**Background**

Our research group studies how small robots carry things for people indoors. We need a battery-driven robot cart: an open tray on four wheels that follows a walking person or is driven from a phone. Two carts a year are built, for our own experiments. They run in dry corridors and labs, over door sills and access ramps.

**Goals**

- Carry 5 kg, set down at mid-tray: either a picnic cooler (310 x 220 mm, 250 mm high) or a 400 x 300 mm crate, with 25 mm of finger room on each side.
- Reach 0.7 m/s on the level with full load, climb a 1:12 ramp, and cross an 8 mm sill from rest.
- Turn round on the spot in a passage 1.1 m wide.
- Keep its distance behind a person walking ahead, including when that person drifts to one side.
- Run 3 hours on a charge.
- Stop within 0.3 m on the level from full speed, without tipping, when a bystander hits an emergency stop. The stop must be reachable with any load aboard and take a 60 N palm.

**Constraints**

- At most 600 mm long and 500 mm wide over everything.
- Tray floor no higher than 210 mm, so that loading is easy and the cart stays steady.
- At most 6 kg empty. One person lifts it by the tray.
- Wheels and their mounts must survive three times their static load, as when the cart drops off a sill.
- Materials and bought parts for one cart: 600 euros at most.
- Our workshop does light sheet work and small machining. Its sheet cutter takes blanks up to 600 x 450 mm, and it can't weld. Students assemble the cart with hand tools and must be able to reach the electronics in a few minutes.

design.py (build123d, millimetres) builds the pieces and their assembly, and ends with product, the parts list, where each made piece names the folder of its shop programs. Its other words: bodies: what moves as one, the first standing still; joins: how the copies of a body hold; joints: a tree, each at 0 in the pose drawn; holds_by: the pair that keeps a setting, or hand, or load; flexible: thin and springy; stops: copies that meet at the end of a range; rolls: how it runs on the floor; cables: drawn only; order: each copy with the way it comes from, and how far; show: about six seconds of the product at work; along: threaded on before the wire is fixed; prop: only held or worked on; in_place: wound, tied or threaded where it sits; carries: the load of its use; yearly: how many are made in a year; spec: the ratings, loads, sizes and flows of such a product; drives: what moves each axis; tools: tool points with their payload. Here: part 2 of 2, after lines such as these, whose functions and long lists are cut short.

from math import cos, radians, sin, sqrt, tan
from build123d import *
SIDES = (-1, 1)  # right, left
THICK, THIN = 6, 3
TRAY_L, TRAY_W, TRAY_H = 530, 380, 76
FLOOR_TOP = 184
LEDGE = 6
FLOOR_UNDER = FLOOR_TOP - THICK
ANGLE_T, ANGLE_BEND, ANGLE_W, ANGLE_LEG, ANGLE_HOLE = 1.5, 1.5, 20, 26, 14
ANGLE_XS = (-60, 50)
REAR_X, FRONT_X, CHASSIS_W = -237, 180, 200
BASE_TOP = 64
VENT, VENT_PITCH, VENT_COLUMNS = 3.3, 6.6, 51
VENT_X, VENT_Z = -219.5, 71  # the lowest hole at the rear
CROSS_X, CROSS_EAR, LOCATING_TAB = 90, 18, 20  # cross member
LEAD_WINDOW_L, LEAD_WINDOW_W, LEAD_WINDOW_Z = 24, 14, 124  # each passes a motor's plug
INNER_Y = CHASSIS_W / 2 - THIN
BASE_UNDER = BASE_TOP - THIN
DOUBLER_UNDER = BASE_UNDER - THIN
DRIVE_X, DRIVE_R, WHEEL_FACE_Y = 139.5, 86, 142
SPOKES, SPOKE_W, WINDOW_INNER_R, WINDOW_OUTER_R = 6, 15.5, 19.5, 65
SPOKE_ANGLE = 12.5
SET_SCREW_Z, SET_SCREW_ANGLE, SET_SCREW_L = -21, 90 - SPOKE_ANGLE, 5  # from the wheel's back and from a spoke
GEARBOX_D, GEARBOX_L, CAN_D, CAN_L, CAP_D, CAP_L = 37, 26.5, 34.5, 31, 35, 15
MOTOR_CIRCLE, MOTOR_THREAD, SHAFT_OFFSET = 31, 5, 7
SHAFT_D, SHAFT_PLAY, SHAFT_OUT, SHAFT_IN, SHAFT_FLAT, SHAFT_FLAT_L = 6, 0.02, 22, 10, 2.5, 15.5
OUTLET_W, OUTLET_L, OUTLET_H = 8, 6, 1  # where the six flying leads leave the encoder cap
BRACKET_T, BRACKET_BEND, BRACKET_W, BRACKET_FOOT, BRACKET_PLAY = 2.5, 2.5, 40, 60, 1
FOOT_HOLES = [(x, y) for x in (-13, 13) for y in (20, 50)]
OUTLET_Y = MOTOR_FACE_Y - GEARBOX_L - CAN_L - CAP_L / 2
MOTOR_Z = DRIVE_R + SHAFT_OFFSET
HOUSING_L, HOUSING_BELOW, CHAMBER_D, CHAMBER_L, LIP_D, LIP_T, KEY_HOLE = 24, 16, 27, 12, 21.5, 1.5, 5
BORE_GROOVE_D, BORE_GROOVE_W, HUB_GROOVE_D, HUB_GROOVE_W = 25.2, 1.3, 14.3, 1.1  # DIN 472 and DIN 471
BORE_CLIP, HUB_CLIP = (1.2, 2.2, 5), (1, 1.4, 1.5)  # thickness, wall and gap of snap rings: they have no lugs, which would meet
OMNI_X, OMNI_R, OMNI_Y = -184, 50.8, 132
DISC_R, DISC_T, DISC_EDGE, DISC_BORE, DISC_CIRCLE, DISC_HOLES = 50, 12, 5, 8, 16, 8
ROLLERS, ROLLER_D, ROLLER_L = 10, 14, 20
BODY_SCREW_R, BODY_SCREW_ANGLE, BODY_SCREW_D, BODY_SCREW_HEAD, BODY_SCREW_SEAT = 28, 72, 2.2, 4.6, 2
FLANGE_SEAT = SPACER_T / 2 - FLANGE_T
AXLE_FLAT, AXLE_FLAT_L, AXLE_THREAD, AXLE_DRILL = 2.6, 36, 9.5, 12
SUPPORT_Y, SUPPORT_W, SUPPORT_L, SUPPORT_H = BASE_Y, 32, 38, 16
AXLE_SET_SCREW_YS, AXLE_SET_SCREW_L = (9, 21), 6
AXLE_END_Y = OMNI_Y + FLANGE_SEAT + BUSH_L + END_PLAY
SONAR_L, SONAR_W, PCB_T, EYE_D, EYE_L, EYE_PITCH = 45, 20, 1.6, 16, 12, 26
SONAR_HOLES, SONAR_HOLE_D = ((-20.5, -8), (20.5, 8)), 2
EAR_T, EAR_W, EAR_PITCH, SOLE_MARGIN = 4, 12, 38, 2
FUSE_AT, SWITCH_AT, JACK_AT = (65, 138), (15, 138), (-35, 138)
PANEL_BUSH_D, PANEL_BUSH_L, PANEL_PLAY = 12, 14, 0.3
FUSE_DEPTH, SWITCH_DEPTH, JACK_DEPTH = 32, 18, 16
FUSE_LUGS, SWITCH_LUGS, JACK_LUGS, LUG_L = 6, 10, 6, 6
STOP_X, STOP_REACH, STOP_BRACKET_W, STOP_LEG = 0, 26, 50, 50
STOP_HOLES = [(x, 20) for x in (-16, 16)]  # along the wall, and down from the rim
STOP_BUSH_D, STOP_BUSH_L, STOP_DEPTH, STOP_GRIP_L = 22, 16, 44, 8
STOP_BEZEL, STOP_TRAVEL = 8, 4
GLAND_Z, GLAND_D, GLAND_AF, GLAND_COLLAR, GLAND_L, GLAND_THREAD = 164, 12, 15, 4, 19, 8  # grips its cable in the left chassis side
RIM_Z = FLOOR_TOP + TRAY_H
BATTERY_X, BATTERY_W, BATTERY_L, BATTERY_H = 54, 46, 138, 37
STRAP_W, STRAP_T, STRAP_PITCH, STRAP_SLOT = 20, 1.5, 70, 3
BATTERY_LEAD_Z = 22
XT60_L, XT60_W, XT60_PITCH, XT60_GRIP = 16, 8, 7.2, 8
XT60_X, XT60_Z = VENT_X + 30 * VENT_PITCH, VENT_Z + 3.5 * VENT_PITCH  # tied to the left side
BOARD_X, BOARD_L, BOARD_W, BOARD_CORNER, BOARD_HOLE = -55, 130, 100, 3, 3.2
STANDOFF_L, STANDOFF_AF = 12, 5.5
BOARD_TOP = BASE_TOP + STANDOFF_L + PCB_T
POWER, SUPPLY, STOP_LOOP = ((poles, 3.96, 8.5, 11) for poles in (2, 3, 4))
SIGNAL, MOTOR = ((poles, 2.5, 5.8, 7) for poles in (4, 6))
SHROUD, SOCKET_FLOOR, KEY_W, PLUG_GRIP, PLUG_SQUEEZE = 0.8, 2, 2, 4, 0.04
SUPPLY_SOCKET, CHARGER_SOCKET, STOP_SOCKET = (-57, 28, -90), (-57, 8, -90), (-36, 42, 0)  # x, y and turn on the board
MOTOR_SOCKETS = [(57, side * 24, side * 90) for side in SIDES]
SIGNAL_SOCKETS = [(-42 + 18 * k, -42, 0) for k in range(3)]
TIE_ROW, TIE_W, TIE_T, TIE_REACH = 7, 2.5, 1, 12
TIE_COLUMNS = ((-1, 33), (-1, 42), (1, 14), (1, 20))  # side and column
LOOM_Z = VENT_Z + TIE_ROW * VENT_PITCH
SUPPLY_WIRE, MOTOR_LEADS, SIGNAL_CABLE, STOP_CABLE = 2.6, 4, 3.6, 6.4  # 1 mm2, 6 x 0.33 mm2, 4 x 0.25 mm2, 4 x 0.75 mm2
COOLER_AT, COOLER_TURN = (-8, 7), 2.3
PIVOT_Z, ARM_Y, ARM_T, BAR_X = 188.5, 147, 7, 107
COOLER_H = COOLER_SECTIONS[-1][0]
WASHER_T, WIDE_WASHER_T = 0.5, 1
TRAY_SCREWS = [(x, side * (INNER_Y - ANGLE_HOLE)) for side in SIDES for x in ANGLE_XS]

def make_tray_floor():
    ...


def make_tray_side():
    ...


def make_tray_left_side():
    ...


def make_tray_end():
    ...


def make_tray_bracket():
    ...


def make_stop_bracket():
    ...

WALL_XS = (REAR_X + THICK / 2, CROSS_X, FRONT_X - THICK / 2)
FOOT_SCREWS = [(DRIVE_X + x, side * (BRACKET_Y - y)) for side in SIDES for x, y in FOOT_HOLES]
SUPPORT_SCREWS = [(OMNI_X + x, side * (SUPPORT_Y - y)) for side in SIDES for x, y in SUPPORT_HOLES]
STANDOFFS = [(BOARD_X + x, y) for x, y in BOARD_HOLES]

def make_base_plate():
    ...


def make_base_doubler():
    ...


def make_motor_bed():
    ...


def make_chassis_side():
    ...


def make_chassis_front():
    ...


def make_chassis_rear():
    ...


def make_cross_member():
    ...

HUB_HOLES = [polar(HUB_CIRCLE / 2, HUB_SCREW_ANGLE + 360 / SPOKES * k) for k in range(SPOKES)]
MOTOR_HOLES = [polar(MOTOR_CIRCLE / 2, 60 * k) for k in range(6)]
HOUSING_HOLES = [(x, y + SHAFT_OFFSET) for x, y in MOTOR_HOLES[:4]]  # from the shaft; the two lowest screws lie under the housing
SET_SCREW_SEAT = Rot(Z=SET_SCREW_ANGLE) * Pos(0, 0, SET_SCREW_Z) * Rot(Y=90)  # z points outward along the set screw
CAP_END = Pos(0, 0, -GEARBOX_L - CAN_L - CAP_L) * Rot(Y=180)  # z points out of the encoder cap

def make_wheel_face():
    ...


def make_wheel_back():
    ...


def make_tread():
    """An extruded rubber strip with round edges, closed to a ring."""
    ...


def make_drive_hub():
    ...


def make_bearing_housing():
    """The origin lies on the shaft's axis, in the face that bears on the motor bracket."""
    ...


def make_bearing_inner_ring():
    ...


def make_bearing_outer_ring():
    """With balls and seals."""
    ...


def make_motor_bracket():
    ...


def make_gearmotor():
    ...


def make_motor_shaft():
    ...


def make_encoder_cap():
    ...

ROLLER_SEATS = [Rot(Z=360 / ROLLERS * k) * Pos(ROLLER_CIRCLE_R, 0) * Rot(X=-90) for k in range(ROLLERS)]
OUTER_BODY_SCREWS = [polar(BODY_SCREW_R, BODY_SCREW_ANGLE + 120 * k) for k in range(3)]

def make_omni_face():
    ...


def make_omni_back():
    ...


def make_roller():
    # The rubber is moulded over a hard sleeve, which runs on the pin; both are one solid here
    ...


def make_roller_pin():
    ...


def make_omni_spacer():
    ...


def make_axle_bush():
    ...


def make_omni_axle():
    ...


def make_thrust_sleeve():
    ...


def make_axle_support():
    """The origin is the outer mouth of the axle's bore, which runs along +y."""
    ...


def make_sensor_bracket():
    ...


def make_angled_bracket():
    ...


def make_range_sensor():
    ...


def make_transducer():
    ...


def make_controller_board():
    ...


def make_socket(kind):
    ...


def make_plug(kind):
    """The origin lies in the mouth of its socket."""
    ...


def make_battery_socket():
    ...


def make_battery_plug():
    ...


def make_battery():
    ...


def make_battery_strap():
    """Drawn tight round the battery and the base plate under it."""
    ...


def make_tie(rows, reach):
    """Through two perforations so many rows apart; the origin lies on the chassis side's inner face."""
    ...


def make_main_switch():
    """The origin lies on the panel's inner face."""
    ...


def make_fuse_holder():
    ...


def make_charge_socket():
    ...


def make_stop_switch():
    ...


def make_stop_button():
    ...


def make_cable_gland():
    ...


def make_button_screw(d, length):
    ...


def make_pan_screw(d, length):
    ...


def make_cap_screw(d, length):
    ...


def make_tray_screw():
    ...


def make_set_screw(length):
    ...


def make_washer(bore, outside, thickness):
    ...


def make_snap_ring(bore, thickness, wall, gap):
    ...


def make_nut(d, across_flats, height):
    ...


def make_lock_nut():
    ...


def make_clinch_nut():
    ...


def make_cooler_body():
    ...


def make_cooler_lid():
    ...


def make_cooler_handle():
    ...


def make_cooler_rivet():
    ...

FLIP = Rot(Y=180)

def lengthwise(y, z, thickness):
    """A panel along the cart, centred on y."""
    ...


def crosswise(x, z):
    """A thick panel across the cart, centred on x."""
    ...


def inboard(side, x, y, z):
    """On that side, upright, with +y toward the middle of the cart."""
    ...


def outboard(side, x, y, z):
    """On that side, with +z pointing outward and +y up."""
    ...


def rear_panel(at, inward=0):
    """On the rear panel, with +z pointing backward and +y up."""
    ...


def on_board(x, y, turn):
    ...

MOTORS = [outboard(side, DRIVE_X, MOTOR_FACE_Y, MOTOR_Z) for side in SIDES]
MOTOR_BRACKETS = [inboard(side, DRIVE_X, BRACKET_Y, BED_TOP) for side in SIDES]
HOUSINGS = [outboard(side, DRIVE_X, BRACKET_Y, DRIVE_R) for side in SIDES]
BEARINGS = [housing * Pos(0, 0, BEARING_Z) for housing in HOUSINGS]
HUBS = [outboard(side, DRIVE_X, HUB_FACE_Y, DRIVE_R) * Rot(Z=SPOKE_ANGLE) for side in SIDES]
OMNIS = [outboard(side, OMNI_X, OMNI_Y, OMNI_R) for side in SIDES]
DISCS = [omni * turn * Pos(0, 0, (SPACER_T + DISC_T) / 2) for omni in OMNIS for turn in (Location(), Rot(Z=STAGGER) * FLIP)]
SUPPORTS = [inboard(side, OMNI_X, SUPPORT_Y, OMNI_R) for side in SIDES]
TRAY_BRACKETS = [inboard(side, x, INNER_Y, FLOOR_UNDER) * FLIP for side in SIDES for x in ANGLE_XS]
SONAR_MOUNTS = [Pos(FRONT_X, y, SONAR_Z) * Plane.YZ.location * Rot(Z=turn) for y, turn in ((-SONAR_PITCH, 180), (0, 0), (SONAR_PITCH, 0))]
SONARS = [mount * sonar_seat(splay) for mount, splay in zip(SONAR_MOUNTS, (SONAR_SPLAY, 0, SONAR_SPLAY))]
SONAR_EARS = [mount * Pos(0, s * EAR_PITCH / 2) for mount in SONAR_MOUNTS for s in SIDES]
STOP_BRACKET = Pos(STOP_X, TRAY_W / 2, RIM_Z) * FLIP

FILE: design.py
STOP_SWITCH = Pos(STOP_X, TRAY_W / 2 + STOP_REACH, RIM_Z)
GLAND = outboard(1, STOP_X, CHASSIS_W / 2, GLAND_Z)
SUPPLY_PLUG, CHARGER_PLUG, STOP_PLUG = (on_board(*at) * Pos(0, 0, POWER[3]) for at in (SUPPLY_SOCKET, CHARGER_SOCKET, STOP_SOCKET))
MOTOR_PLUGS = [on_board(*at) * Pos(0, 0, MOTOR[3]) for at in MOTOR_SOCKETS]
SIGNAL_PLUGS = [on_board(*at) * Pos(0, 0, SIGNAL[3]) for at in SIGNAL_SOCKETS] + [sonar * FLIP * Pos(0, 0, SIGNAL[3]) for sonar in SONARS]
BATTERY_PLUG = Plane((XT60_X + 1.5 * XT60_GRIP, INNER_Y - XT60_W / 2, XT60_Z), x_dir=(0, 0, 1), z_dir=(1, 0, 0)).location
COOLER = Pos(*COOLER_AT, FLOOR_TOP) * Rot(Z=COOLER_TURN)

if __name__ == "__main__":
    tray_end, tray_bracket, chassis_side = make_tray_end(), make_tray_bracket(), make_chassis_side()
    wheel_face, wheel_back, tread, drive_hub = make_wheel_face(), make_wheel_back(), make_tread(), make_drive_hub()
    motor_bracket, gearmotor, motor_shaft, encoder_cap = make_motor_bracket(), make_gearmotor(), make_motor_shaft(), make_encoder_cap()
    bearing_housing, inner_ring, outer_ring = make_bearing_housing(), make_bearing_inner_ring(), make_bearing_outer_ring()
    bore_clip, hub_clip = make_snap_ring(BORE_GROOVE_D - 2 * BORE_CLIP[1], *BORE_CLIP), make_snap_ring(HUB_GROOVE_D, *HUB_CLIP)
    omni_face, omni_back, roller, roller_pin = make_omni_face(), make_omni_back(), make_roller(), make_roller_pin()
    omni_spacer, axle_bush, omni_axle = make_omni_spacer(), make_axle_bush(), make_omni_axle()
    thrust_sleeve, axle_support = make_thrust_sleeve(), make_axle_support()
    angled_bracket, range_sensor, transducer = make_angled_bracket(), make_range_sensor(), make_transducer()
    motor_socket, signal_socket, motor_plug, signal_plug = make_socket(MOTOR), make_socket(SIGNAL), make_plug(MOTOR), make_plug(SIGNAL)
    battery_strap, cable_tie, cooler_rivet = make_battery_strap(), make_tie(2, TIE_REACH), make_cooler_rivet()
    hub_screw, housing_screw = make_cap_screw(2.5, 16), make_cap_screw(3, 30)
    tray_screw, hub_set_screw, axle_set_screw = make_tray_screw(), make_set_screw(SET_SCREW_L), make_set_screw(AXLE_SET_SCREW_L)
    motor_screw, standoff_screw, mount_screw, joining_screw = (make_button_screw(3, length) for length in (6, 12, 16, 20))
    short_screw, bracket_screw, support_screw = (make_button_screw(4, length) for length in (8, 12, 16))
    sensor_screw, body_screw, board_screw = make_pan_screw(1.7, 6), make_pan_screw(BODY_SCREW_D, 9.5), make_pan_screw(3, 6)
    washer, wide_washer = make_washer(3.2, 7, WASHER_T), make_washer(4.3, 12, WIDE_WASHER_T)
    clinch_nut, lock_nut, panel_nut, standoff = make_clinch_nut(), make_lock_nut(), make_nut(PANEL_BUSH_D, 18, 6), make_nut(3, STANDOFF_AF, STANDOFF_L)

    foot_seats = [Pos(x, y, BASE_UNDER) * FLIP for x, y in FOOT_SCREWS]
    side_seats = [outboard(side, x, CHASSIS_W / 2, FLOOR_UNDER - ANGLE_HOLE) for side in SIDES for x in ANGLE_XS]
    support_seats = [Pos(x, y, BASE_TOP) for x, y in SUPPORT_SCREWS]
    stop_seats = [STOP_BRACKET * Pos(x, -THICK, down) * Rot(X=90) for x, down in STOP_HOLES]
    standoff_seats = [Pos(x, y, DOUBLER_UNDER) * FLIP for x, y in STANDOFFS]
    ear_seats = [ear * Pos(0, 0, -THICK) * FLIP for ear in SONAR_EARS]
    body_seats = [turn * Pos(0, 0, DISC_T / 2 - BODY_SCREW_SEAT) for x, y in OUTER_BODY_SCREWS for turn in (Pos(x, y), Pos(-x, -y) * FLIP)]
    angle_seats = [Pos(0, ANGLE_HOLE, ANGLE_T), Pos(0, ANGLE_T, ANGLE_HOLE) * Rot(X=-90)]

    assembly = Compound(children=[
        Pos(0, 0, BASE_UNDER) * make_base_plate(),  # Base plate-1
        Pos(0, 0, DOUBLER_UNDER) * make_base_doubler(),  # Base doubler-1
        Pos(0, 0, BASE_TOP) * make_motor_bed(),  # Motor bed-1
        *[lengthwise(side * (CHASSIS_W - THIN) / 2, BASE_TOP, THIN) * chassis_side for side in SIDES],  # Chassis side
        crosswise(WALL_XS[0], BASE_TOP) * make_chassis_rear(),  # Chassis rear-1
        crosswise(CROSS_X, BASE_TOP) * make_cross_member(),  # Cross member-1
        crosswise(WALL_XS[-1], BASE_TOP) * make_chassis_front(),  # Chassis front-1
        Pos(0, 0, FLOOR_UNDER) * make_tray_floor(),  # Tray floor-1
        lengthwise(-(TRAY_W - THICK) / 2, FLOOR_TOP, THICK) * make_tray_side(),  # Tray side-1
        lengthwise((TRAY_W - THICK) / 2, FLOOR_TOP, THICK) * make_tray_left_side(),  # Tray left side-1
        *[crosswise(end * (TRAY_L - THICK) / 2, FLOOR_TOP) * tray_end for end in SIDES],  # Tray end
        *[place * tray_bracket for place in TRAY_BRACKETS],  # Tray bracket
        *[Pos(x, y, FLOOR_TOP) * tray_screw for x, y in TRAY_SCREWS],  # Tray screw
        *[place * motor_bracket for place in MOTOR_BRACKETS],  # Motor bracket
        *[place * Pos(x, y, BRACKET_T) * clinch_nut for place in MOTOR_BRACKETS for x, y in FOOT_HOLES],  # Clinch nut
        *[place * seat * clinch_nut for place in TRAY_BRACKETS for seat in angle_seats],  # Clinch nut
        *[STOP_BRACKET * Pos(x, BRACKET_T, down) * Rot(X=-90) * clinch_nut for x, down in STOP_HOLES],  # Clinch nut
        *[seat * wide_washer for seat in foot_seats + side_seats + support_seats + stop_seats],  # Wide washer
        *[seat * Pos(0, 0, WIDE_WASHER_T) * bracket_screw for seat in foot_seats + stop_seats],  # Bracket screw
        *[seat * Pos(0, 0, WIDE_WASHER_T) * short_screw for seat in side_seats],  # Side screw
        *[seat * Pos(0, 0, WIDE_WASHER_T) * support_screw for seat in support_seats],  # Support screw
        *[place * gearmotor for place in MOTORS],  # Gearmotor
        *[place * CAP_END * encoder_cap for place in MOTORS],  # Encoder cap
        *[place * Pos(0, -SHAFT_OFFSET) * Rot(Z=SPOKE_ANGLE + SET_SCREW_ANGLE) * motor_shaft for place in MOTORS],  # Motor shaft
        *[place * Pos(x, y, BRACKET_T) * motor_screw for place in MOTORS for x, y in MOTOR_HOLES[4:]],  # Motor screw
        *[place * bearing_housing for place in HOUSINGS],  # Bearing housing
        *[place * Pos(x, y, HOUSING_L) * housing_screw for place in HOUSINGS for x, y in HOUSING_HOLES],  # Housing screw
        *[place * outer_ring for place in BEARINGS],  # Bearing outer ring
        *[place * inner_ring for place in BEARINGS],  # Bearing inner ring
        *[place * FLIP * bore_clip for place in BEARINGS],  # Bore clip
        *[place * FLIP * hub_clip for place in BEARINGS],  # Hub clip
        *[place * drive_hub for place in HUBS],  # Drive hub
        *[place * SET_SCREW_SEAT * Pos(0, 0, SHAFT_FLAT + SET_SCREW_L) * hub_set_screw for place in HUBS],  # Hub set screw
        *[place * wheel_back for place in HUBS],  # Wheel back
        *[place * Pos(0, 0, THICK) * wheel_face for place in HUBS],  # Wheel face
        *[place * Pos(0, 0, THICK) * tread for place in HUBS],  # Tread
        *[place * Pos(x, y, 2 * THICK) * hub_screw for place in HUBS for x, y in HUB_HOLES],  # Hub screw
        *[place * axle_support for place in SUPPORTS],  # Axle support
        *[place * Pos(0, y, -AXLE_FLAT - AXLE_SET_SCREW_L) * FLIP * axle_set_screw for place in SUPPORTS for y in AXLE_SET_SCREW_YS],  # Axle set screw
        *[outboard(side, OMNI_X, AXLE_END_Y, OMNI_R) * omni_axle for side in SIDES],  # Omni axle
        *[outboard(side, OMNI_X, AXLE_END_Y, OMNI_R) * short_screw for side in SIDES],  # Axle screw
        *[outboard(side, OMNI_X, SUPPORT_Y, OMNI_R) * thrust_sleeve for side in SIDES],  # Thrust sleeve
        *[place * omni_spacer for place in OMNIS],  # Omni spacer
        *[place * turn * Pos(0, 0, FLANGE_SEAT) * axle_bush for place in OMNIS for turn in (Location(), FLIP)],  # Axle bush
        *[place * omni_face for place in DISCS],  # Omni face
        *[place * omni_back for place in DISCS],  # Omni back
        *[place * seat * roller_pin for place in DISCS for seat in ROLLER_SEATS],  # Roller pin
        *[place * seat * roller for place in DISCS for seat in ROLLER_SEATS],  # Roller
        *[place * seat * body_screw for place in DISCS for seat in body_seats],  # Body screw
        *[place * Pos(s * DISC_CIRCLE / 2, 0, DISC_T / 2) * joining_screw for place in DISCS for s in SIDES],  # Joining screw
        SONAR_MOUNTS[1] * make_sensor_bracket(),  # Sensor bracket-1
        *[place * angled_bracket for place in SONAR_MOUNTS[::2]],  # Angled bracket
        *[place * range_sensor for place in SONARS],  # Range sensor
        *[place * Pos(s * EYE_PITCH / 2, 0, PCB_T) * transducer for place in SONARS for s in SIDES],  # Transducer
        *[place * Pos(x, y, PCB_T) * sensor_screw for place in SONARS for x, y in SONAR_HOLES],  # Sensor screw
        *[ear * Pos(0, 0, EAR_T) * mount_screw for ear in SONAR_EARS],  # Mount screw
        *[seat * washer for seat in ear_seats + standoff_seats],  # Washer
        *[seat * Pos(0, 0, WASHER_T) * lock_nut for seat in ear_seats],  # Lock nut
        *[Pos(x, y, BASE_TOP) * standoff for x, y in STANDOFFS],  # Standoff
        *[seat * Pos(0, 0, WASHER_T) * standoff_screw for seat in standoff_seats],  # Standoff screw
        Pos(BOARD_X, 0, BASE_TOP + STANDOFF_L) * make_controller_board(),  # Controller board-1
        *[Pos(x, y, BOARD_TOP) * board_screw for x, y in STANDOFFS],  # Board screw
        on_board(*SUPPLY_SOCKET) * make_socket(SUPPLY),  # Supply socket-1
        on_board(*CHARGER_SOCKET) * make_socket(POWER),  # Power socket-1
        on_board(*STOP_SOCKET) * make_socket(STOP_LOOP),  # Stop socket-1
        *[on_board(*at) * motor_socket for at in MOTOR_SOCKETS],  # Motor socket
        *[on_board(*at) * signal_socket for at in SIGNAL_SOCKETS],  # Signal socket
        SUPPLY_PLUG * make_plug(SUPPLY),  # Supply plug-1
        CHARGER_PLUG * make_plug(POWER),  # Power plug-1
        STOP_PLUG * make_plug(STOP_LOOP),  # Stop plug-1
        *[place * motor_plug for place in MOTOR_PLUGS],  # Motor plug
        *[place * signal_plug for place in SIGNAL_PLUGS],  # Signal plug
        Pos(BATTERY_X, 0, BASE_TOP) * make_battery(),  # Battery-1
        BATTERY_PLUG * make_battery_plug(),  # Battery plug-1
        BATTERY_PLUG * make_battery_socket(),  # Battery socket-1
        inboard(1, XT60_X, INNER_Y, XT60_Z) * make_tie(3, XT60_W),  # Socket tie-1
        *[Pos(BATTERY_X, side * STRAP_PITCH / 2, BASE_TOP) * battery_strap for side in SIDES],  # Battery strap
        *[inboard(side, VENT_X + column * VENT_PITCH, INNER_Y, LOOM_Z) * cable_tie for side, column in TIE_COLUMNS],  # Cable tie
        rear_panel(FUSE_AT) * make_fuse_holder(),  # Fuse holder-1
        rear_panel(JACK_AT) * make_charge_socket(),  # Charge socket-1
        rear_panel(SWITCH_AT, THICK) * make_main_switch(),  # Main switch-1
        *[rear_panel(at, THICK) * FLIP * panel_nut for at in (FUSE_AT, JACK_AT)],  # Panel nut
        rear_panel(SWITCH_AT) * panel_nut,  # Panel nut-3
        STOP_BRACKET * make_stop_bracket(),  # Stop bracket-1
        STOP_SWITCH * make_stop_switch(),  # Stop switch-1
        STOP_SWITCH * make_stop_button(),  # Stop button-1
        STOP_SWITCH * Pos(0, 0, -BRACKET_T) * FLIP * make_nut(STOP_BUSH_D, 27, 5),  # Stop nut-1
        GLAND * make_cable_gland(),  # Cable gland-1
        GLAND * Pos(0, 0, -THIN) * FLIP * make_nut(GLAND_D, 17, 5),  # Gland nut-1
        COOLER * make_cooler_body(),  # Cooler body-1
        COOLER * Pos(0, 0, COOLER_H) * make_cooler_lid(),  # Cooler lid-1
        COOLER * Pos(0, 0, PIVOT_Z) * make_cooler_handle(),  # Cooler handle-1
        *[COOLER * outboard(side, 0, ARM_Y + ARM_T, PIVOT_Z) * cooler_rivet for side in SIDES],  # Cooler rivet
    ])


# ---------------------------------------------------------------- Product


def copies(piece, first, count=1):
    return [f"{piece}-{k}" for k in range(first, first + count)]


def made(piece, material, finish):
    return {piece: {"folder": piece.lower().replace(" ", "_"), "material": material, "finish": finish}}


def thread(d, pitch, start, end, at=(0, 0), male=False):
    return {"male": male, "d": d, "pitch": pitch, "from": [*at, start], "to": [*at, end]}


def point(place, x=0, y=0, z=0):
    return list((place * Pos(x, y, z)).position)


def heading(place, way=1):
    return list(Plane(place).z_dir * way)


PX, NX, PY, NY, PZ, NZ = [1, 0, 0], [-1, 0, 0], [0, 1, 0], [0, -1, 0], [0, 0, 1], [0, 0, -1]
NAMES = ("right", "left")
ROLLER_PLACES = [place * seat for place in DISCS for seat in ROLLER_SEATS]
GEARMOTOR = "37 mm DC gear motor 12 V 8 W, 100:1, 100 rpm and 0.2 A free, 3.3 N m and 5.5 A stalled, with two-channel encoder and six leads 200 long"
BEARING = "double-row angular contact ball bearing 3802-2RS, 15 x 24 x 7"
OMNI = "4 inch omni wheel with ten rollers, 8 bore, 20 kg"
SONAR = "ultrasonic range sensor of the HC-SR04 pattern with JST XH socket, 5 V 15 mA"
STOP = "emergency stop switch 22 mm, latching, two normally closed contacts, 10 A, with terminal cover and cord grip"
PICNIC = "picnic cooler, 8 litres"
TRAY_SIDES = ["Tray side-1", "Tray left side-1"]
SOCKETS = ["Supply socket-1", "Power socket-1", "Stop socket-1", *copies("Motor socket", 1, 2), *copies("Signal socket", 1, 3)]
PLUGS = [socket.replace("socket", "plug") for socket in SOCKETS]


def put(names, way=None, travel=30):
    names = [names] if isinstance(names, str) else names
    return {"put": names, "from": way, "travel": travel} if way else {"put": names}


def group(name, *steps):
    return {"group": name, "steps": list(steps)}


def disc_parts(k):
    """What turns with omni disc k (from 0) and comes with it, its rollers apart."""
    return [f"Omni face-{k + 1}", f"Omni back-{k + 1}", *copies("Roller pin", ROLLERS * k + 1, ROLLERS), *copies("Body screw", 6 * k + 1, 6)]


def drive_steps(k):
    n, name, out, back = k + 1, NAMES[k], [0, SIDES[k], 0], [0, -SIDES[k], 0]
    return [
        group(f"{name} hub",
              put(f"Bearing housing-{n}"), put([f"Bearing outer ring-{n}", f"Bearing inner ring-{n}"], back), put(f"Bore clip-{n}", back),
              put(f"Drive hub-{n}", out), put(f"Hub clip-{n}", back)),
        group(f"{name} motor",
              put(f"Motor bracket-{n}"), put(copies("Clinch nut", 4 * k + 1, 4), PZ, 10),
              put([f"Gearmotor-{n}", f"Encoder cap-{n}", f"Motor shaft-{n}"], back), put(copies("Motor screw", 2 * k + 1, 2), out),
              put(f"@{name} hub", out), put(copies("Housing screw", 4 * k + 1, 4), out, 40), put(f"Hub set screw-{n}", PZ)),
        put(f"@{name} motor", out, 90),
        put(copies("Wide washer", 4 * k + 1, 4), NZ), put(copies("Bracket screw", 4 * k + 1, 4), NZ),
        group(f"{name} spoked wheel", put(f"Wheel back-{n}"), put(f"Wheel face-{n}", out), put(f"Tread-{n}", out)),
        put(f"@{name} spoked wheel", out), put(copies("Hub screw", SPOKES * k + 1, SPOKES), out),
    ]


def omni_steps(k):
    n, name, out, back = k + 1, NAMES[k], [0, SIDES[k], 0], [0, -SIDES[k], 0]
    rows = []
    for disc, way in ((2 * k, out), (2 * k + 1, back)):
        rows += [
            put(f"Axle bush-{disc + 1}", way, 15),
            put(disc_parts(disc) + copies("Roller", ROLLERS * disc + 1, ROLLERS), way), put(copies("Joining screw", 2 * disc + 1, 2), way),
        ]
    return [
        put(f"Axle support-{n}", NZ), put(copies("Wide washer", 4 * k + 13, 4), PZ), put(copies("Support screw", 4 * k + 1, 4), PZ),
        put(f"Omni axle-{n}", back, 80), put(copies("Axle set screw", 2 * k + 1, 2), NZ, 15), put(f"Thrust sleeve-{n}", out, 40),
        group(f"{name} omni wheel", put(f"Omni spacer-{n}"), *rows),
        put(f"@{name} omni wheel", out, 40), put(f"Axle screw-{n}", out),
    ]


SONAR_BRACKETS = ("Angled bracket-1", "Sensor bracket-1", "Angled bracket-2")


def sonar_steps(k):
    ahead = heading(SONARS[k])
    return [
        put(SONAR_BRACKETS[k], PX), put(copies("Mount screw", 2 * k + 1, 2), PX),
        put(copies("Washer", 2 * k + 1, 2), NX, 15), put(copies("Lock nut", 2 * k + 1, 2), NX, 15),
        put([f"Range sensor-{k + 1}", *copies("Transducer", 2 * k + 1, 2)], ahead, 15), put(copies("Sensor screw", 2 * k + 1, 2), ahead, 15),
        {"put": [f"Signal plug-{k + 4}"], "path": [heading(SONARS[k], -6), [0, 0, 50]]},
    ]


def bracket_steps(k):
    inward = [0, -SIDES[k // 2], 0]
    return [
        group(f"tray bracket {k + 1}", put(f"Tray bracket-{k + 1}"), put(f"Clinch nut-{2 * k + 9}", NZ, 5), put(f"Clinch nut-{2 * k + 10}", inward, 5)),
        put(f"@tray bracket {k + 1}", PZ),
        put(f"Wide washer-{k + 9}", [0, SIDES[k // 2], 0]), put(f"Side screw-{k + 1}", [0, SIDES[k // 2], 0]),
    ]


def cable(d, colour, start, *way, end):
    """A lead out of one terminal, through points with their directions, into another; a terminal's z points along its lead."""
    through = [(point(start), heading(start)), *way, (point(end), heading(end, -1))]
    return {"d": d, "finish": f"{colour} plastic", "through": [["frame", list(at), list(direction)] for at, direction in through]}


def pole(plug, kind, number=None):
    """Where the wire of that pole (from 1), or a cable with all of them, leaves a plug."""
    poles, pitch, _, _ = kind
    return plug * Pos((number - (poles + 1) / 2) * pitch if number else 0, 0, PLUG_GRIP)


def lug(place, depth, across):
    return place * Pos(across, 0, -depth - LUG_L) * FLIP


def loom(side, off_wall, up, *xs):
    """Points of a lead's lane along a chassis side."""
    way = PX if xs[-1] > xs[0] else NX
    return [((x, side * (INNER_Y - off_wall), LOOM_Z + up), way) for x in xs]


FUSE_IN, FUSE_OUT = (lug(rear_panel(FUSE_AT), FUSE_DEPTH, side * FUSE_LUGS / 2) for side in SIDES)
JACK_PLUS, JACK_MINUS = (lug(rear_panel(JACK_AT), JACK_DEPTH, side * JACK_LUGS / 2) for side in SIDES)
SWITCH_RUN, SWITCH_COMMON, SWITCH_CHARGE = (lug(rear_panel(SWITCH_AT, THICK), SWITCH_DEPTH, k * SWITCH_LUGS) for k in (-1, 0, 1))
STOP_OUTLET = STOP_SWITCH * Pos(0, 0, -STOP_DEPTH - STOP_GRIP_L) * FLIP
PACK_PLUS, PACK_MINUS = (outboard(1, BATTERY_X + side * XT60_PITCH / 2, BATTERY_L / 2, BASE_TOP + BATTERY_LEAD_Z) for side in SIDES)
PLUG_MINUS, PLUG_PLUS = (BATTERY_PLUG * Pos(side * XT60_PITCH / 2, 0, XT60_GRIP) for side in SIDES)
SOCKET_MINUS, SOCKET_PLUS = (BATTERY_PLUG * Pos(side * XT60_PITCH / 2, 0, -2 * XT60_GRIP) * FLIP for side in SIDES)


def motor_leads(k):
    """Motor k's own six leads, through the cross member and over the battery to the board."""
    y, plug = SIDES[k] * OUTLET_Y, pole(MOTOR_PLUGS[k], MOTOR)
    outlet = Pos(DRIVE_X, y, MOTOR_Z + CAP_D / 2 + OUTLET_H)
    way = [((DRIVE_X - 16, y, LEAD_WINDOW_Z + 3), NX), ((CROSS_X, y, LEAD_WINDOW_Z), NX), (point(plug * Pos(0, SIDES[k] * -28, 30)), NX)]
    return cable(MOTOR_LEADS, "black", outlet, *way, end=plug)


def signal_lead(k, off_wall, up, *way):
    """From the board along the right wall, through the cross member and the front, to range sensor k."""
    start = pole(SIGNAL_PLUGS[k], SIGNAL)
    rise = ((point(start)[0] + 16, -66, LOOM_Z + up), (0.6, -0.8, 0))
    behind = (point(SONARS[k], z=-40), heading(SONARS[k]))
    return cable(SIGNAL_CABLE, "grey", start, rise, *loom(-1, off_wall, up, -5, CROSS_X + 2), *way, behind, end=pole(SIGNAL_PLUGS[3 + k], SIGNAL))

# Electrics
# Battery rail, 11.1 V, 6.5 A at most: pack > XT60 > 7.5 A fuse > main switch (run) > J1, in 1 mm2.
# Charging rail, 12.6 V, 1.5 A: charge socket > J8 > 2 A resettable fuse F3 > blocking diode D3 > J1 > main switch (off) > fuse > pack.
#   The socket is never live, a reversed plug passes nothing, and the cart charges only when off; A1 won't drive with a charger plugged in.
# Motor rail, 11.1 V, 5.8 A at most: battery rail > J2 > stop switch, first contact > J2 > bridges U2 and U3, in 0.75 mm2.
# Brake relay K1, 31 mA: battery rail > J2 > stop switch, second contact > J2 > coil > transistor Q1, switched by A1.
#   With the stop pressed, the supply off or A1 halted, K1 takes both motors off their bridges and lays them across R14 and R15, 3.9 ohm 5 W each.
#   These keep the braking current under the bridges' limit, and the cart from pitching over: loaded, it stops in 0.16 m.
#   It then stands on a slope of 1:20, and creeps down one of 1:12 at 0.1 m/s; there is no parking brake.
# 5 V rail, 1 A, from regulator U1: controller A1, Bluetooth module A2, encoders and range sensors.
# Right and left motor, 1.1 A rated: DRV8871 U2 and U3, limited to 2.9 A > resettable fuses F1 and F2 (they hold 1.1 A, and open in a stall) > K1 > J3 and J4.
# Each motor's six leads (two for the winding; ground, 5 V, A and B for the encoder > A1) are crimped into one plug for J3 or J4.
# Right, middle and left range sensor: J5 to J7 > four cores each (5 V, trigger, echo, ground) > A1.
CABLES = [
    cable(SUPPLY_WIRE, "red", PACK_PLUS, ((32, 88, 94), (-1, 0.3, 0.3)), end=PLUG_PLUS),
    cable(SUPPLY_WIRE, "black", PACK_MINUS, ((36, 91, 87), (-1, 0.1, 0.1)), end=PLUG_MINUS),
    cable(SUPPLY_WIRE, "red", SOCKET_PLUS, *loom(1, 2, 0, -82, -135), end=FUSE_IN),
    cable(SUPPLY_WIRE, "black", SOCKET_MINUS, ((-62, 62, 104), (-0.5, -0.8, 0.3)), ((-96, 26, 114), (-1, -0.1, 0)), end=pole(SUPPLY_PLUG, SUPPLY, 2)),
    cable(SUPPLY_WIRE, "red", FUSE_OUT, ((-178, 40, 146), NY), end=SWITCH_COMMON),
    cable(SUPPLY_WIRE, "red", SWITCH_RUN, ((-145, 30, 128), (1, 0.1, -0.3)), end=pole(SUPPLY_PLUG, SUPPLY, 1)),
    cable(SUPPLY_WIRE, "orange", SWITCH_CHARGE, ((-145, 18, 126), (1, 0.2, -0.3)), end=pole(SUPPLY_PLUG, SUPPLY, 3)),
    cable(SUPPLY_WIRE, "orange", JACK_PLUS, ((-145, -4, 126), (1, 0.5, -0.3)), end=pole(CHARGER_PLUG, POWER, 1)),
    cable(SUPPLY_WIRE, "black", JACK_MINUS, ((-145, -10, 126), (1, 0.5, -0.3)), end=pole(CHARGER_PLUG, POWER, 2)),
    cable(STOP_CABLE, "yellow", STOP_OUTLET, ((STOP_X, TRAY_W / 2 - 10, GLAND_Z), NY), (point(GLAND, z=-GLAND_THREAD), NY), ((-32, 61, 150), (-0.8, 0.1, -0.6)),
          *loom(1, 8, 0, -84, -92), ((-133, 66, 131), (-0.1, -0.9, 0.4)), ((-113, 41, 136), (0.95, -0.2, -0.2)), end=pole(STOP_PLUG, STOP_LOOP)),
    *[motor_leads(k) for k in range(2)],
    signal_lead(0, 2, 2, ((128, -76, 130), (0.7, 0.7, 0.2))),
    signal_lead(1, 6, 2, ((122, -52, 138), (0.3, 0.9, 0.1))),
    signal_lead(2, 10, 2, ((112, -58, 138), (0.1, 1, 0.3)), ((126, 16, 146), (0.4, 0.9, 0))),
]

product = {
    "name": "Caravan cargo cart",
    "yearly": 2,
    "pieces": {
        **made("Tray floor", "MDF", "MDF"),
        **made("Tray side", "MDF", "MDF"),
        **made("Tray left side", "MDF", "MDF"),
        **made("Tray end", "MDF", "MDF"),
        **made("Base plate", "MDF", "MDF"),
        **made("Base doubler", "MDF", "MDF"),
        **made("Motor bed", "MDF", "MDF"),
        **made("Chassis side", "MDF", "MDF"),
        **made("Chassis front", "MDF", "MDF"),
        **made("Chassis rear", "MDF", "MDF"),
        **made("Cross member", "MDF", "MDF"),
        **made("Wheel face", "MDF", "MDF"),
        **made("Wheel back", "MDF", "MDF"),
        **made("Tread", "rubber NR", "black rubber"),
        **made("Drive hub", "aluminium 6061-T6", "black anodised"),
        **made("Bearing housing", "aluminium 6061-T6", "black anodised"),
        **made("Motor bracket", "mild steel S235", "blackened steel"),
        **made("Stop bracket", "mild steel S235", "blackened steel"),
        **made("Tray bracket", "galvanised steel DX51D", "zinc steel"),
        **made("Axle support", "aluminium 6061-T6", "aluminium"),
        **made("Omni axle", "stainless steel 303", "stainless steel"),
        **made("Omni spacer", "aluminium 6061-T6", "aluminium"),
        **made("Thrust sleeve", "acetal (POM)", "white plastic"),
        **made("Sensor bracket", "PETG", "black plastic"),
        **made("Angled bracket", "PETG", "black plastic"),
        **made("Controller board", "FR4", "green plastic"),
        "Gearmotor": {"bought": GEARMOTOR, "material": "steel", "finish": "zinc steel", "grams": 190, "threads": [thread(3, 0.5, 0, -MOTOR_THREAD, at) for at in MOTOR_HOLES]},
        "Encoder cap": {"bought": GEARMOTOR, "material": "ABS", "finish": "black plastic", "grams": 13},
        "Motor shaft": {"bought": GEARMOTOR, "material": "steel", "finish": "steel", "grams": 7},
        "Bearing outer ring": {"bought": BEARING, "material": "bearing steel 100Cr6", "finish": "steel", "grams": 7},
        "Bearing inner ring": {"bought": BEARING, "material": "bearing steel 100Cr6", "finish": "steel", "grams": 3},
        "Bore clip": {"bought": "constant-section snap ring (circlip without lugs) for a DIN 472 groove, 24 x 1.2", "material": "spring steel", "finish": "blackened steel", "grams": 1.4, "flexible": True},
        "Hub clip": {"bought": "constant-section snap ring (circlip without lugs) for a DIN 471 groove, 15 x 1", "material": "spring steel", "finish": "blackened steel", "grams": 0.5, "flexible": True},
        "Omni face": {"bought": OMNI, "material": "PA6", "finish": "white plastic", "grams": 35},
        "Omni back": {"bought": OMNI, "material": "PA6", "finish": "white plastic", "grams": 35},
        "Roller": {"bought": OMNI, "material": "rubber", "finish": "black rubber", "grams": 4},
        "Roller pin": {"bought": OMNI, "material": "steel", "finish": "steel", "grams": 1.4},
        "Body screw": {"bought": OMNI, "material": "steel", "finish": "zinc steel", "grams": 0.4},
        "Axle bush": {"bought": "oiled sintered bronze flanged bush 1/4 x 5/16 x 3/8 inch, flange 3/8 x 3/64", "material": "sintered bronze", "finish": "bronze", "grams": 1.5},
        "Range sensor": {"bought": SONAR, "material": "FR4", "finish": "blue plastic", "grams": 5},
        "Transducer": {"bought": SONAR, "material": "aluminium", "finish": "aluminium", "grams": 2},
        "Battery": {"bought": "hard-case lithium battery pack 11.1 V 5.2 Ah with protection, balancer and thermistor", "finish": "dark grey plastic", "grams": 400},
        "Battery plug": {"bought": "XT60 plug 30 A", "material": "PA6", "finish": "yellow plastic", "grams": 3},
        "Battery socket": {"bought": "XT60 socket 30 A", "material": "PA6", "finish": "yellow plastic", "grams": 3},
        "Socket tie": {"bought": "cable tie 2.5 x 100", "material": "PA6", "finish": "black plastic", "grams": 0.3, "flexible": True},
        "Battery strap": {"bought": "hook-and-loop webbing strap 20 x 250", "material": "fabric", "finish": "black fabric", "grams": 5},
        "Cable tie": {"bought": "cable tie 2.5 x 100", "material": "PA6", "finish": "black plastic", "grams": 0.3, "flexible": True},
        "Fuse holder": {"bought": "panel fuse holder M12 with 7.5 A fuse 6.3 x 32", "finish": "black plastic", "grams": 7, "threads": [thread(PANEL_BUSH_D, 1, 0, -PANEL_BUSH_L, male=True)]},
        "Charge socket": {"bought": "panel DC socket 5.5 x 2.1, M12, 12.6 V 5 A", "finish": "nickel", "grams": 8, "threads": [thread(PANEL_BUSH_D, 1, 0, -PANEL_BUSH_L, male=True)]},
        "Main switch": {"bought": "toggle switch, single-pole changeover, M12, 12 V 15 A", "finish": "nickel", "grams": 22, "threads": [thread(PANEL_BUSH_D, 1, 0, PANEL_BUSH_L, male=True)]},
        "Stop switch": {"bought": STOP, "finish": "yellow plastic", "grams": 30, "threads": [thread(STOP_BUSH_D, 1, 0, -STOP_BUSH_L, male=True)]},
        "Stop button": {"bought": STOP, "finish": "red plastic", "grams": 12},
        "Stop nut": {"bought": "panel nut M22x1", "material": "brass", "finish": "nickel", "grams": 10, "threads": [thread(STOP_BUSH_D, 1, 0, 5)]},
        "Cable gland": {"bought": "cable gland M12x1.5, clamps 3 to 6.5", "material": "PA6", "finish": "black plastic", "grams": 3, "threads": [thread(GLAND_D, 1.5, 0, -GLAND_THREAD, male=True)]},
        "Gland nut": {"bought": "lock nut M12x1.5 for a cable gland", "material": "PA6", "finish": "black plastic", "grams": 0.8, "threads": [thread(GLAND_D, 1.5, 0, 5)]},
        "Supply socket": {"bought": "JST VH socket, 3 poles, 10 A", "material": "PA6", "finish": "white plastic", "grams": 1},
        "Power socket": {"bought": "JST VH socket, 2 poles, 10 A", "material": "PA6", "finish": "white plastic", "grams": 0.7},
        "Stop socket": {"bought": "JST VH socket, 4 poles, 10 A", "material": "PA6", "finish": "white plastic", "grams": 1.3},
        "Motor socket": {"bought": "JST XH socket, 6 poles, 3 A", "material": "PA6", "finish": "white plastic", "grams": 0.6},
        "Signal socket": {"bought": "JST XH socket, 4 poles, 3 A", "material": "PA6", "finish": "white plastic", "grams": 0.4},
        "Supply plug": {"bought": "JST VH plug, 3 poles, 10 A", "material": "PA6", "finish": "white plastic", "grams": 1.5},
        "Power plug": {"bought": "JST VH plug, 2 poles, 10 A", "material": "PA6", "finish": "white plastic", "grams": 1},
        "Stop plug": {"bought": "JST VH plug, 4 poles, 10 A", "material": "PA6", "finish": "white plastic", "grams": 2},
        "Motor plug": {"bought": "JST XH plug, 6 poles, 3 A", "material": "PA6", "finish": "white plastic", "grams": 0.7},
        "Signal plug": {"bought": "JST XH plug, 4 poles, 3 A", "material": "PA6", "finish": "white plastic", "grams": 0.5},
        "Standoff": {"bought": "hexagon standoff M3 x 12, tapped through", "material": "brass", "finish": "brass", "grams": 2, "threads": [thread(3, 0.5, 0, STANDOFF_L)]},
        "Wide washer": {"bought": "wide washer ISO 7093 M4", "material": "steel", "finish": "zinc steel", "grams": 0.8},
        "Washer": {"bought": "ISO7089 M3"},
        "Lock nut": {"bought": "ISO10511 M3"},
        "Panel nut": {"bought": "ISO4035 M12x1"},
        "Clinch nut": {"bought": "CLINCH M4"},
        "Hub screw": {"bought": "ISO4762 M2.5x16", "finish": "blackened steel"},
        "Housing screw": {"bought": "ISO4762 M3x30", "finish": "blackened steel"},
        "Hub set screw": {"bought": "ISO4026 M4x5"},
        "Axle set screw": {"bought": "ISO4026 M4x6"},
        "Tray screw": {"bought": "ISO10642 M4x10"},
        "Motor screw": {"bought": "ISO7380 M3x6", "finish": "blackened steel"},
        "Standoff screw": {"bought": "ISO7380 M3x12"},
        "Mount screw": {"bought": "ISO7380 M3x16"},
        "Joining screw": {"bought": "ISO7380 M3x20", "finish": "stainless steel"},
        "Axle screw": {"bought": "ISO7380 M4x8"},
        "Side screw": {"bought": "ISO7380 M4x8"},
        "Bracket screw": {"bought": "ISO7380 M4x12"},
        "Support screw": {"bought": "ISO7380 M4x16"},
        "Board screw": {"bought": "ISO7045 M3x6"},
        "Sensor screw": {"bought": "TAPPING 1.7x6"},
        "Cooler body": {"bought": PICNIC, "material": "HDPE", "finish": "white plastic", "grams": 620, "prop": True},
        "Cooler lid": {"bought": PICNIC, "material": "HDPE", "finish": "#27507f plastic", "grams": 200, "prop": True},
        "Cooler handle": {"bought": PICNIC, "material": "HDPE", "finish": "#1c4272 plastic", "grams": 76, "prop": True},
        "Cooler rivet": {"bought": PICNIC, "material": "steel", "finish": "stainless steel", "grams": 0.8, "prop": True},
    },
    "bodies": {
        "frame": ["Base plate-1"],
        **{f"{name} wheel": [f"{piece}-{k + 1}" for piece in ("Motor shaft", "Drive hub", "Bearing inner ring", "Hub clip", "Hub set screw", "Wheel back", "Wheel face", "Tread")] + copies("Hub screw", SPOKES * k + 1, SPOKES) for k, name in enumerate(NAMES)},
        **{f"{name} omni": [f"Omni spacer-{k + 1}", *copies("Axle bush", 2 * k + 1, 2), *copies("Joining screw", 4 * k + 1, 4), *disc_parts(2 * k), *disc_parts(2 * k + 1)] for k, name in enumerate(NAMES)},
        **{f"roller {k + 1}": [f"Roller-{k + 1}"] for k in range(len(ROLLER_PLACES))},
        "stop button": ["Stop button-1"],
    },
    # All set screws, and the motor, housing, bracket, support, side, hub, joining and axle screws, get medium thread-locker, which has no join here
    "joins": [
        *[[layer, "Base plate-1", "glue"] for layer in ("Base doubler-1", "Motor bed-1")],
        *[[side, "Base plate-1", "glue"] for side in copies("Chassis side", 1, 2)],
        *[[wall, other, "glue"] for wall in ("Chassis rear-1", "Cross member-1", "Chassis front-1") for other in ("Base plate-1", *copies("Chassis side", 1, 2))],
        *[[wall, "Tray floor-1", "glue"] for wall in TRAY_SIDES + copies("Tray end", 1, 2)],
        *[[end, side, "glue"] for end in copies("Tray end", 1, 2) for side in TRAY_SIDES],
        *[[f"{a}-{n}", f"{b}-{n}", "glue"] for n in (1, 2) for a, b in (("Wheel face", "Wheel back"), ("Tread", "Wheel back"), ("Tread", "Wheel face"))],
        *[[f"Clinch nut-{k + 1}", f"Motor bracket-{k // 4 + 1}", "press"] for k in range(8)],
        *[[f"Clinch nut-{k + 9}", f"Tray bracket-{k // 2 + 1}", "press"] for k in range(8)],
        *[[nut, "Stop bracket-1", "press"] for nut in copies("Clinch nut", 17, 2)],
        *[[f"Bearing inner ring-{n}", f"Drive hub-{n}", "press"] for n in (1, 2)],
        *[[socket, "Controller board-1", "solder"] for socket in SOCKETS],
        ["Battery plug-1", "Battery socket-1", "press"],
        *[["Socket tie-1", held, "tie"] for held in ("Battery socket-1", "Chassis side-2")],
        *[[plug, socket, "press"] for plug, socket in zip(PLUGS + copies("Signal plug", 4, 3), SOCKETS + copies("Range sensor", 1, 3))],
        *[[strap, held, "tie"] for strap in copies("Battery strap", 1, 2) for held in ("Battery-1", "Base plate-1")],
        *[[f"Cable tie-{k + 1}", f"Chassis side-{SIDES.index(side) + 1}", "tie"] for k, (side, _) in enumerate(TIE_COLUMNS)],
        ["Cooler body-1", "Tray floor-1", "rests"],
    ],
    "joints": [
        *[{"name": f"{name} drive", "type": "hinge", "on": "frame", "moves": f"{name} wheel", "at": point(hub), "axis": PY} for name, hub in zip(NAMES, HUBS)],
        *[{"name": f"{name} omni", "type": "hinge", "on": "frame", "moves": f"{name} omni", "at": point(omni), "axis": PY} for name, omni in zip(NAMES, OMNIS)],
        *[{"name": f"roller {k + 1}", "type": "hinge", "on": f"{NAMES[k // (2 * ROLLERS)]} omni", "moves": f"roller {k + 1}", "at": point(place), "axis": heading(place)} for k, place in enumerate(ROLLER_PLACES)],
        {"name": "stop", "type": "slide", "on": "frame", "moves": "stop button", "at": point(STOP_SWITCH), "axis": NZ, "range": [0, STOP_TRAVEL], "holds_by": ["Stop switch-1", "Stop button-1"]},
    ],
    "stops": [{"joint": "stop", "at": STOP_TRAVEL, "between": ["Stop button-1", "Stop switch-1"]}],
    "drives": [{"joint": f"{name} drive", "by": [f"Gearmotor-{k + 1}", f"Motor shaft-{k + 1}"], "rated": 0.55, "peak": 1.7, "speed": 516, "brake": False} for k, name in enumerate(NAMES)],
    "tools": [{"on": "Tray floor-1", "at": [*COOLER_AT, FLOOR_TOP], "payload_kg": 5}],
    "rolls": {"along": PX, "wheels": [["right drive", "Tread-1"], ["left drive", "Tread-2"], *[[f"{name} omni", *copies("Roller", 2 * ROLLERS * k + 1, 2 * ROLLERS)] for k, name in enumerate(NAMES)]]},
    "cables": CABLES,
    "order": [
        put("Base plate-1"), put("Base doubler-1", NZ),
        group("chassis walls", put("Chassis side-1"), put(["Chassis rear-1", "Cross member-1", "Chassis front-1"], PY), put("Chassis side-2", PY)),
        put("@chassis walls", PZ), put("Motor bed-1", PZ, 120),
        *sonar_steps(0), *sonar_steps(1), *sonar_steps(2),
        put(["Fuse holder-1", "Charge socket-1"], NX, 50), put(copies("Panel nut", 1, 2), PX, 40),
        put("Main switch-1", PX, 40), put("Panel nut-3", NX, 40),
        *drive_steps(0), *drive_steps(1), *omni_steps(0), *omni_steps(1),
        put(copies("Standoff", 1, 4), PZ), put(copies("Washer", 7, 4), NZ), put(copies("Standoff screw", 1, 4), NZ),
        group("controller", put("Controller board-1"), put(SOCKETS, PZ)),
        put("@controller", PZ, 110), put(copies("Board screw", 1, 4), PZ),
        put(PLUGS, PZ, 15),
        put("Battery-1", PZ, 120), {"put": copies("Battery strap", 1, 2), "in_place": "threaded"},
        put("Battery socket-1", PZ, 100), {"put": ["Socket tie-1"], "in_place": "tied"}, put("Battery plug-1", PX, 15),
        {"put": copies("Cable tie", 1, len(TIE_COLUMNS)), "in_place": "tied"},
        put("Cable gland-1", PY), put("Gland nut-1", NY),
        *[step for k in range(4) for step in bracket_steps(k)],
        group("tray", put("Tray floor-1"),
              group("tray walls", put("Tray side-1"), put(copies("Tray end", 1, 2), PY), put("Tray left side-1", PY)),
              put("@tray walls", PZ)),
        put("@tray", PZ), put(copies("Tray screw", 1, 4), PZ),
        group("stop", put("Stop bracket-1"), put(copies("Clinch nut", 17, 2), PY, 5), put(["Stop switch-1", "Stop button-1"], PZ, 60), put("Stop nut-1", NZ, 55)),
        put("@stop", PY), put(copies("Wide washer", 21, 2), NY), put(copies("Bracket screw", 9, 2), NY),
        put(["Cooler body-1", "Cooler lid-1", "Cooler handle-1", *copies("Cooler rivet", 1, 2)], PZ, 100),
    ],
    "show": [
        {"move": {"roll": 650}, "seconds": 2},
        {"move": {"stop": STOP_TRAVEL}, "seconds": 0.4},
        {"move": {"stop": 0}, "seconds": 0.4},
        {"move": {"roll": -150}, "seconds": 2.4},
        {"move": {"roll": 0}, "seconds": 0.8},
    ],
    "carries": [{"on": ["Tray floor-1"], "newtons": 50}],
    "spec": {
        "grams": 4900, "size": [TRAY_L + 2 * LEDGE, TRAY_W + LEDGE + STOP_REACH + STOP_BRACKET_W / 2, None], "volts": 11.1, "watts": 15, "run_hours": 3,
        # Three times each wheel's share of the loaded cart, as it drops off a sill, and a palm on the stop button
        "loads": [
            {"on": "Tread-1", "newtons": 85, "way": PZ, "at": [DRIVE_X, THICK - WHEEL_FACE_Y, 0]},
            {"on": "Omni spacer-1", "newtons": 66, "way": PZ, "at": point(OMNIS[0])},
            {"on": "Stop switch-1", "newtons": 60, "way": NZ, "at": point(STOP_SWITCH)},
        ],
    },
}
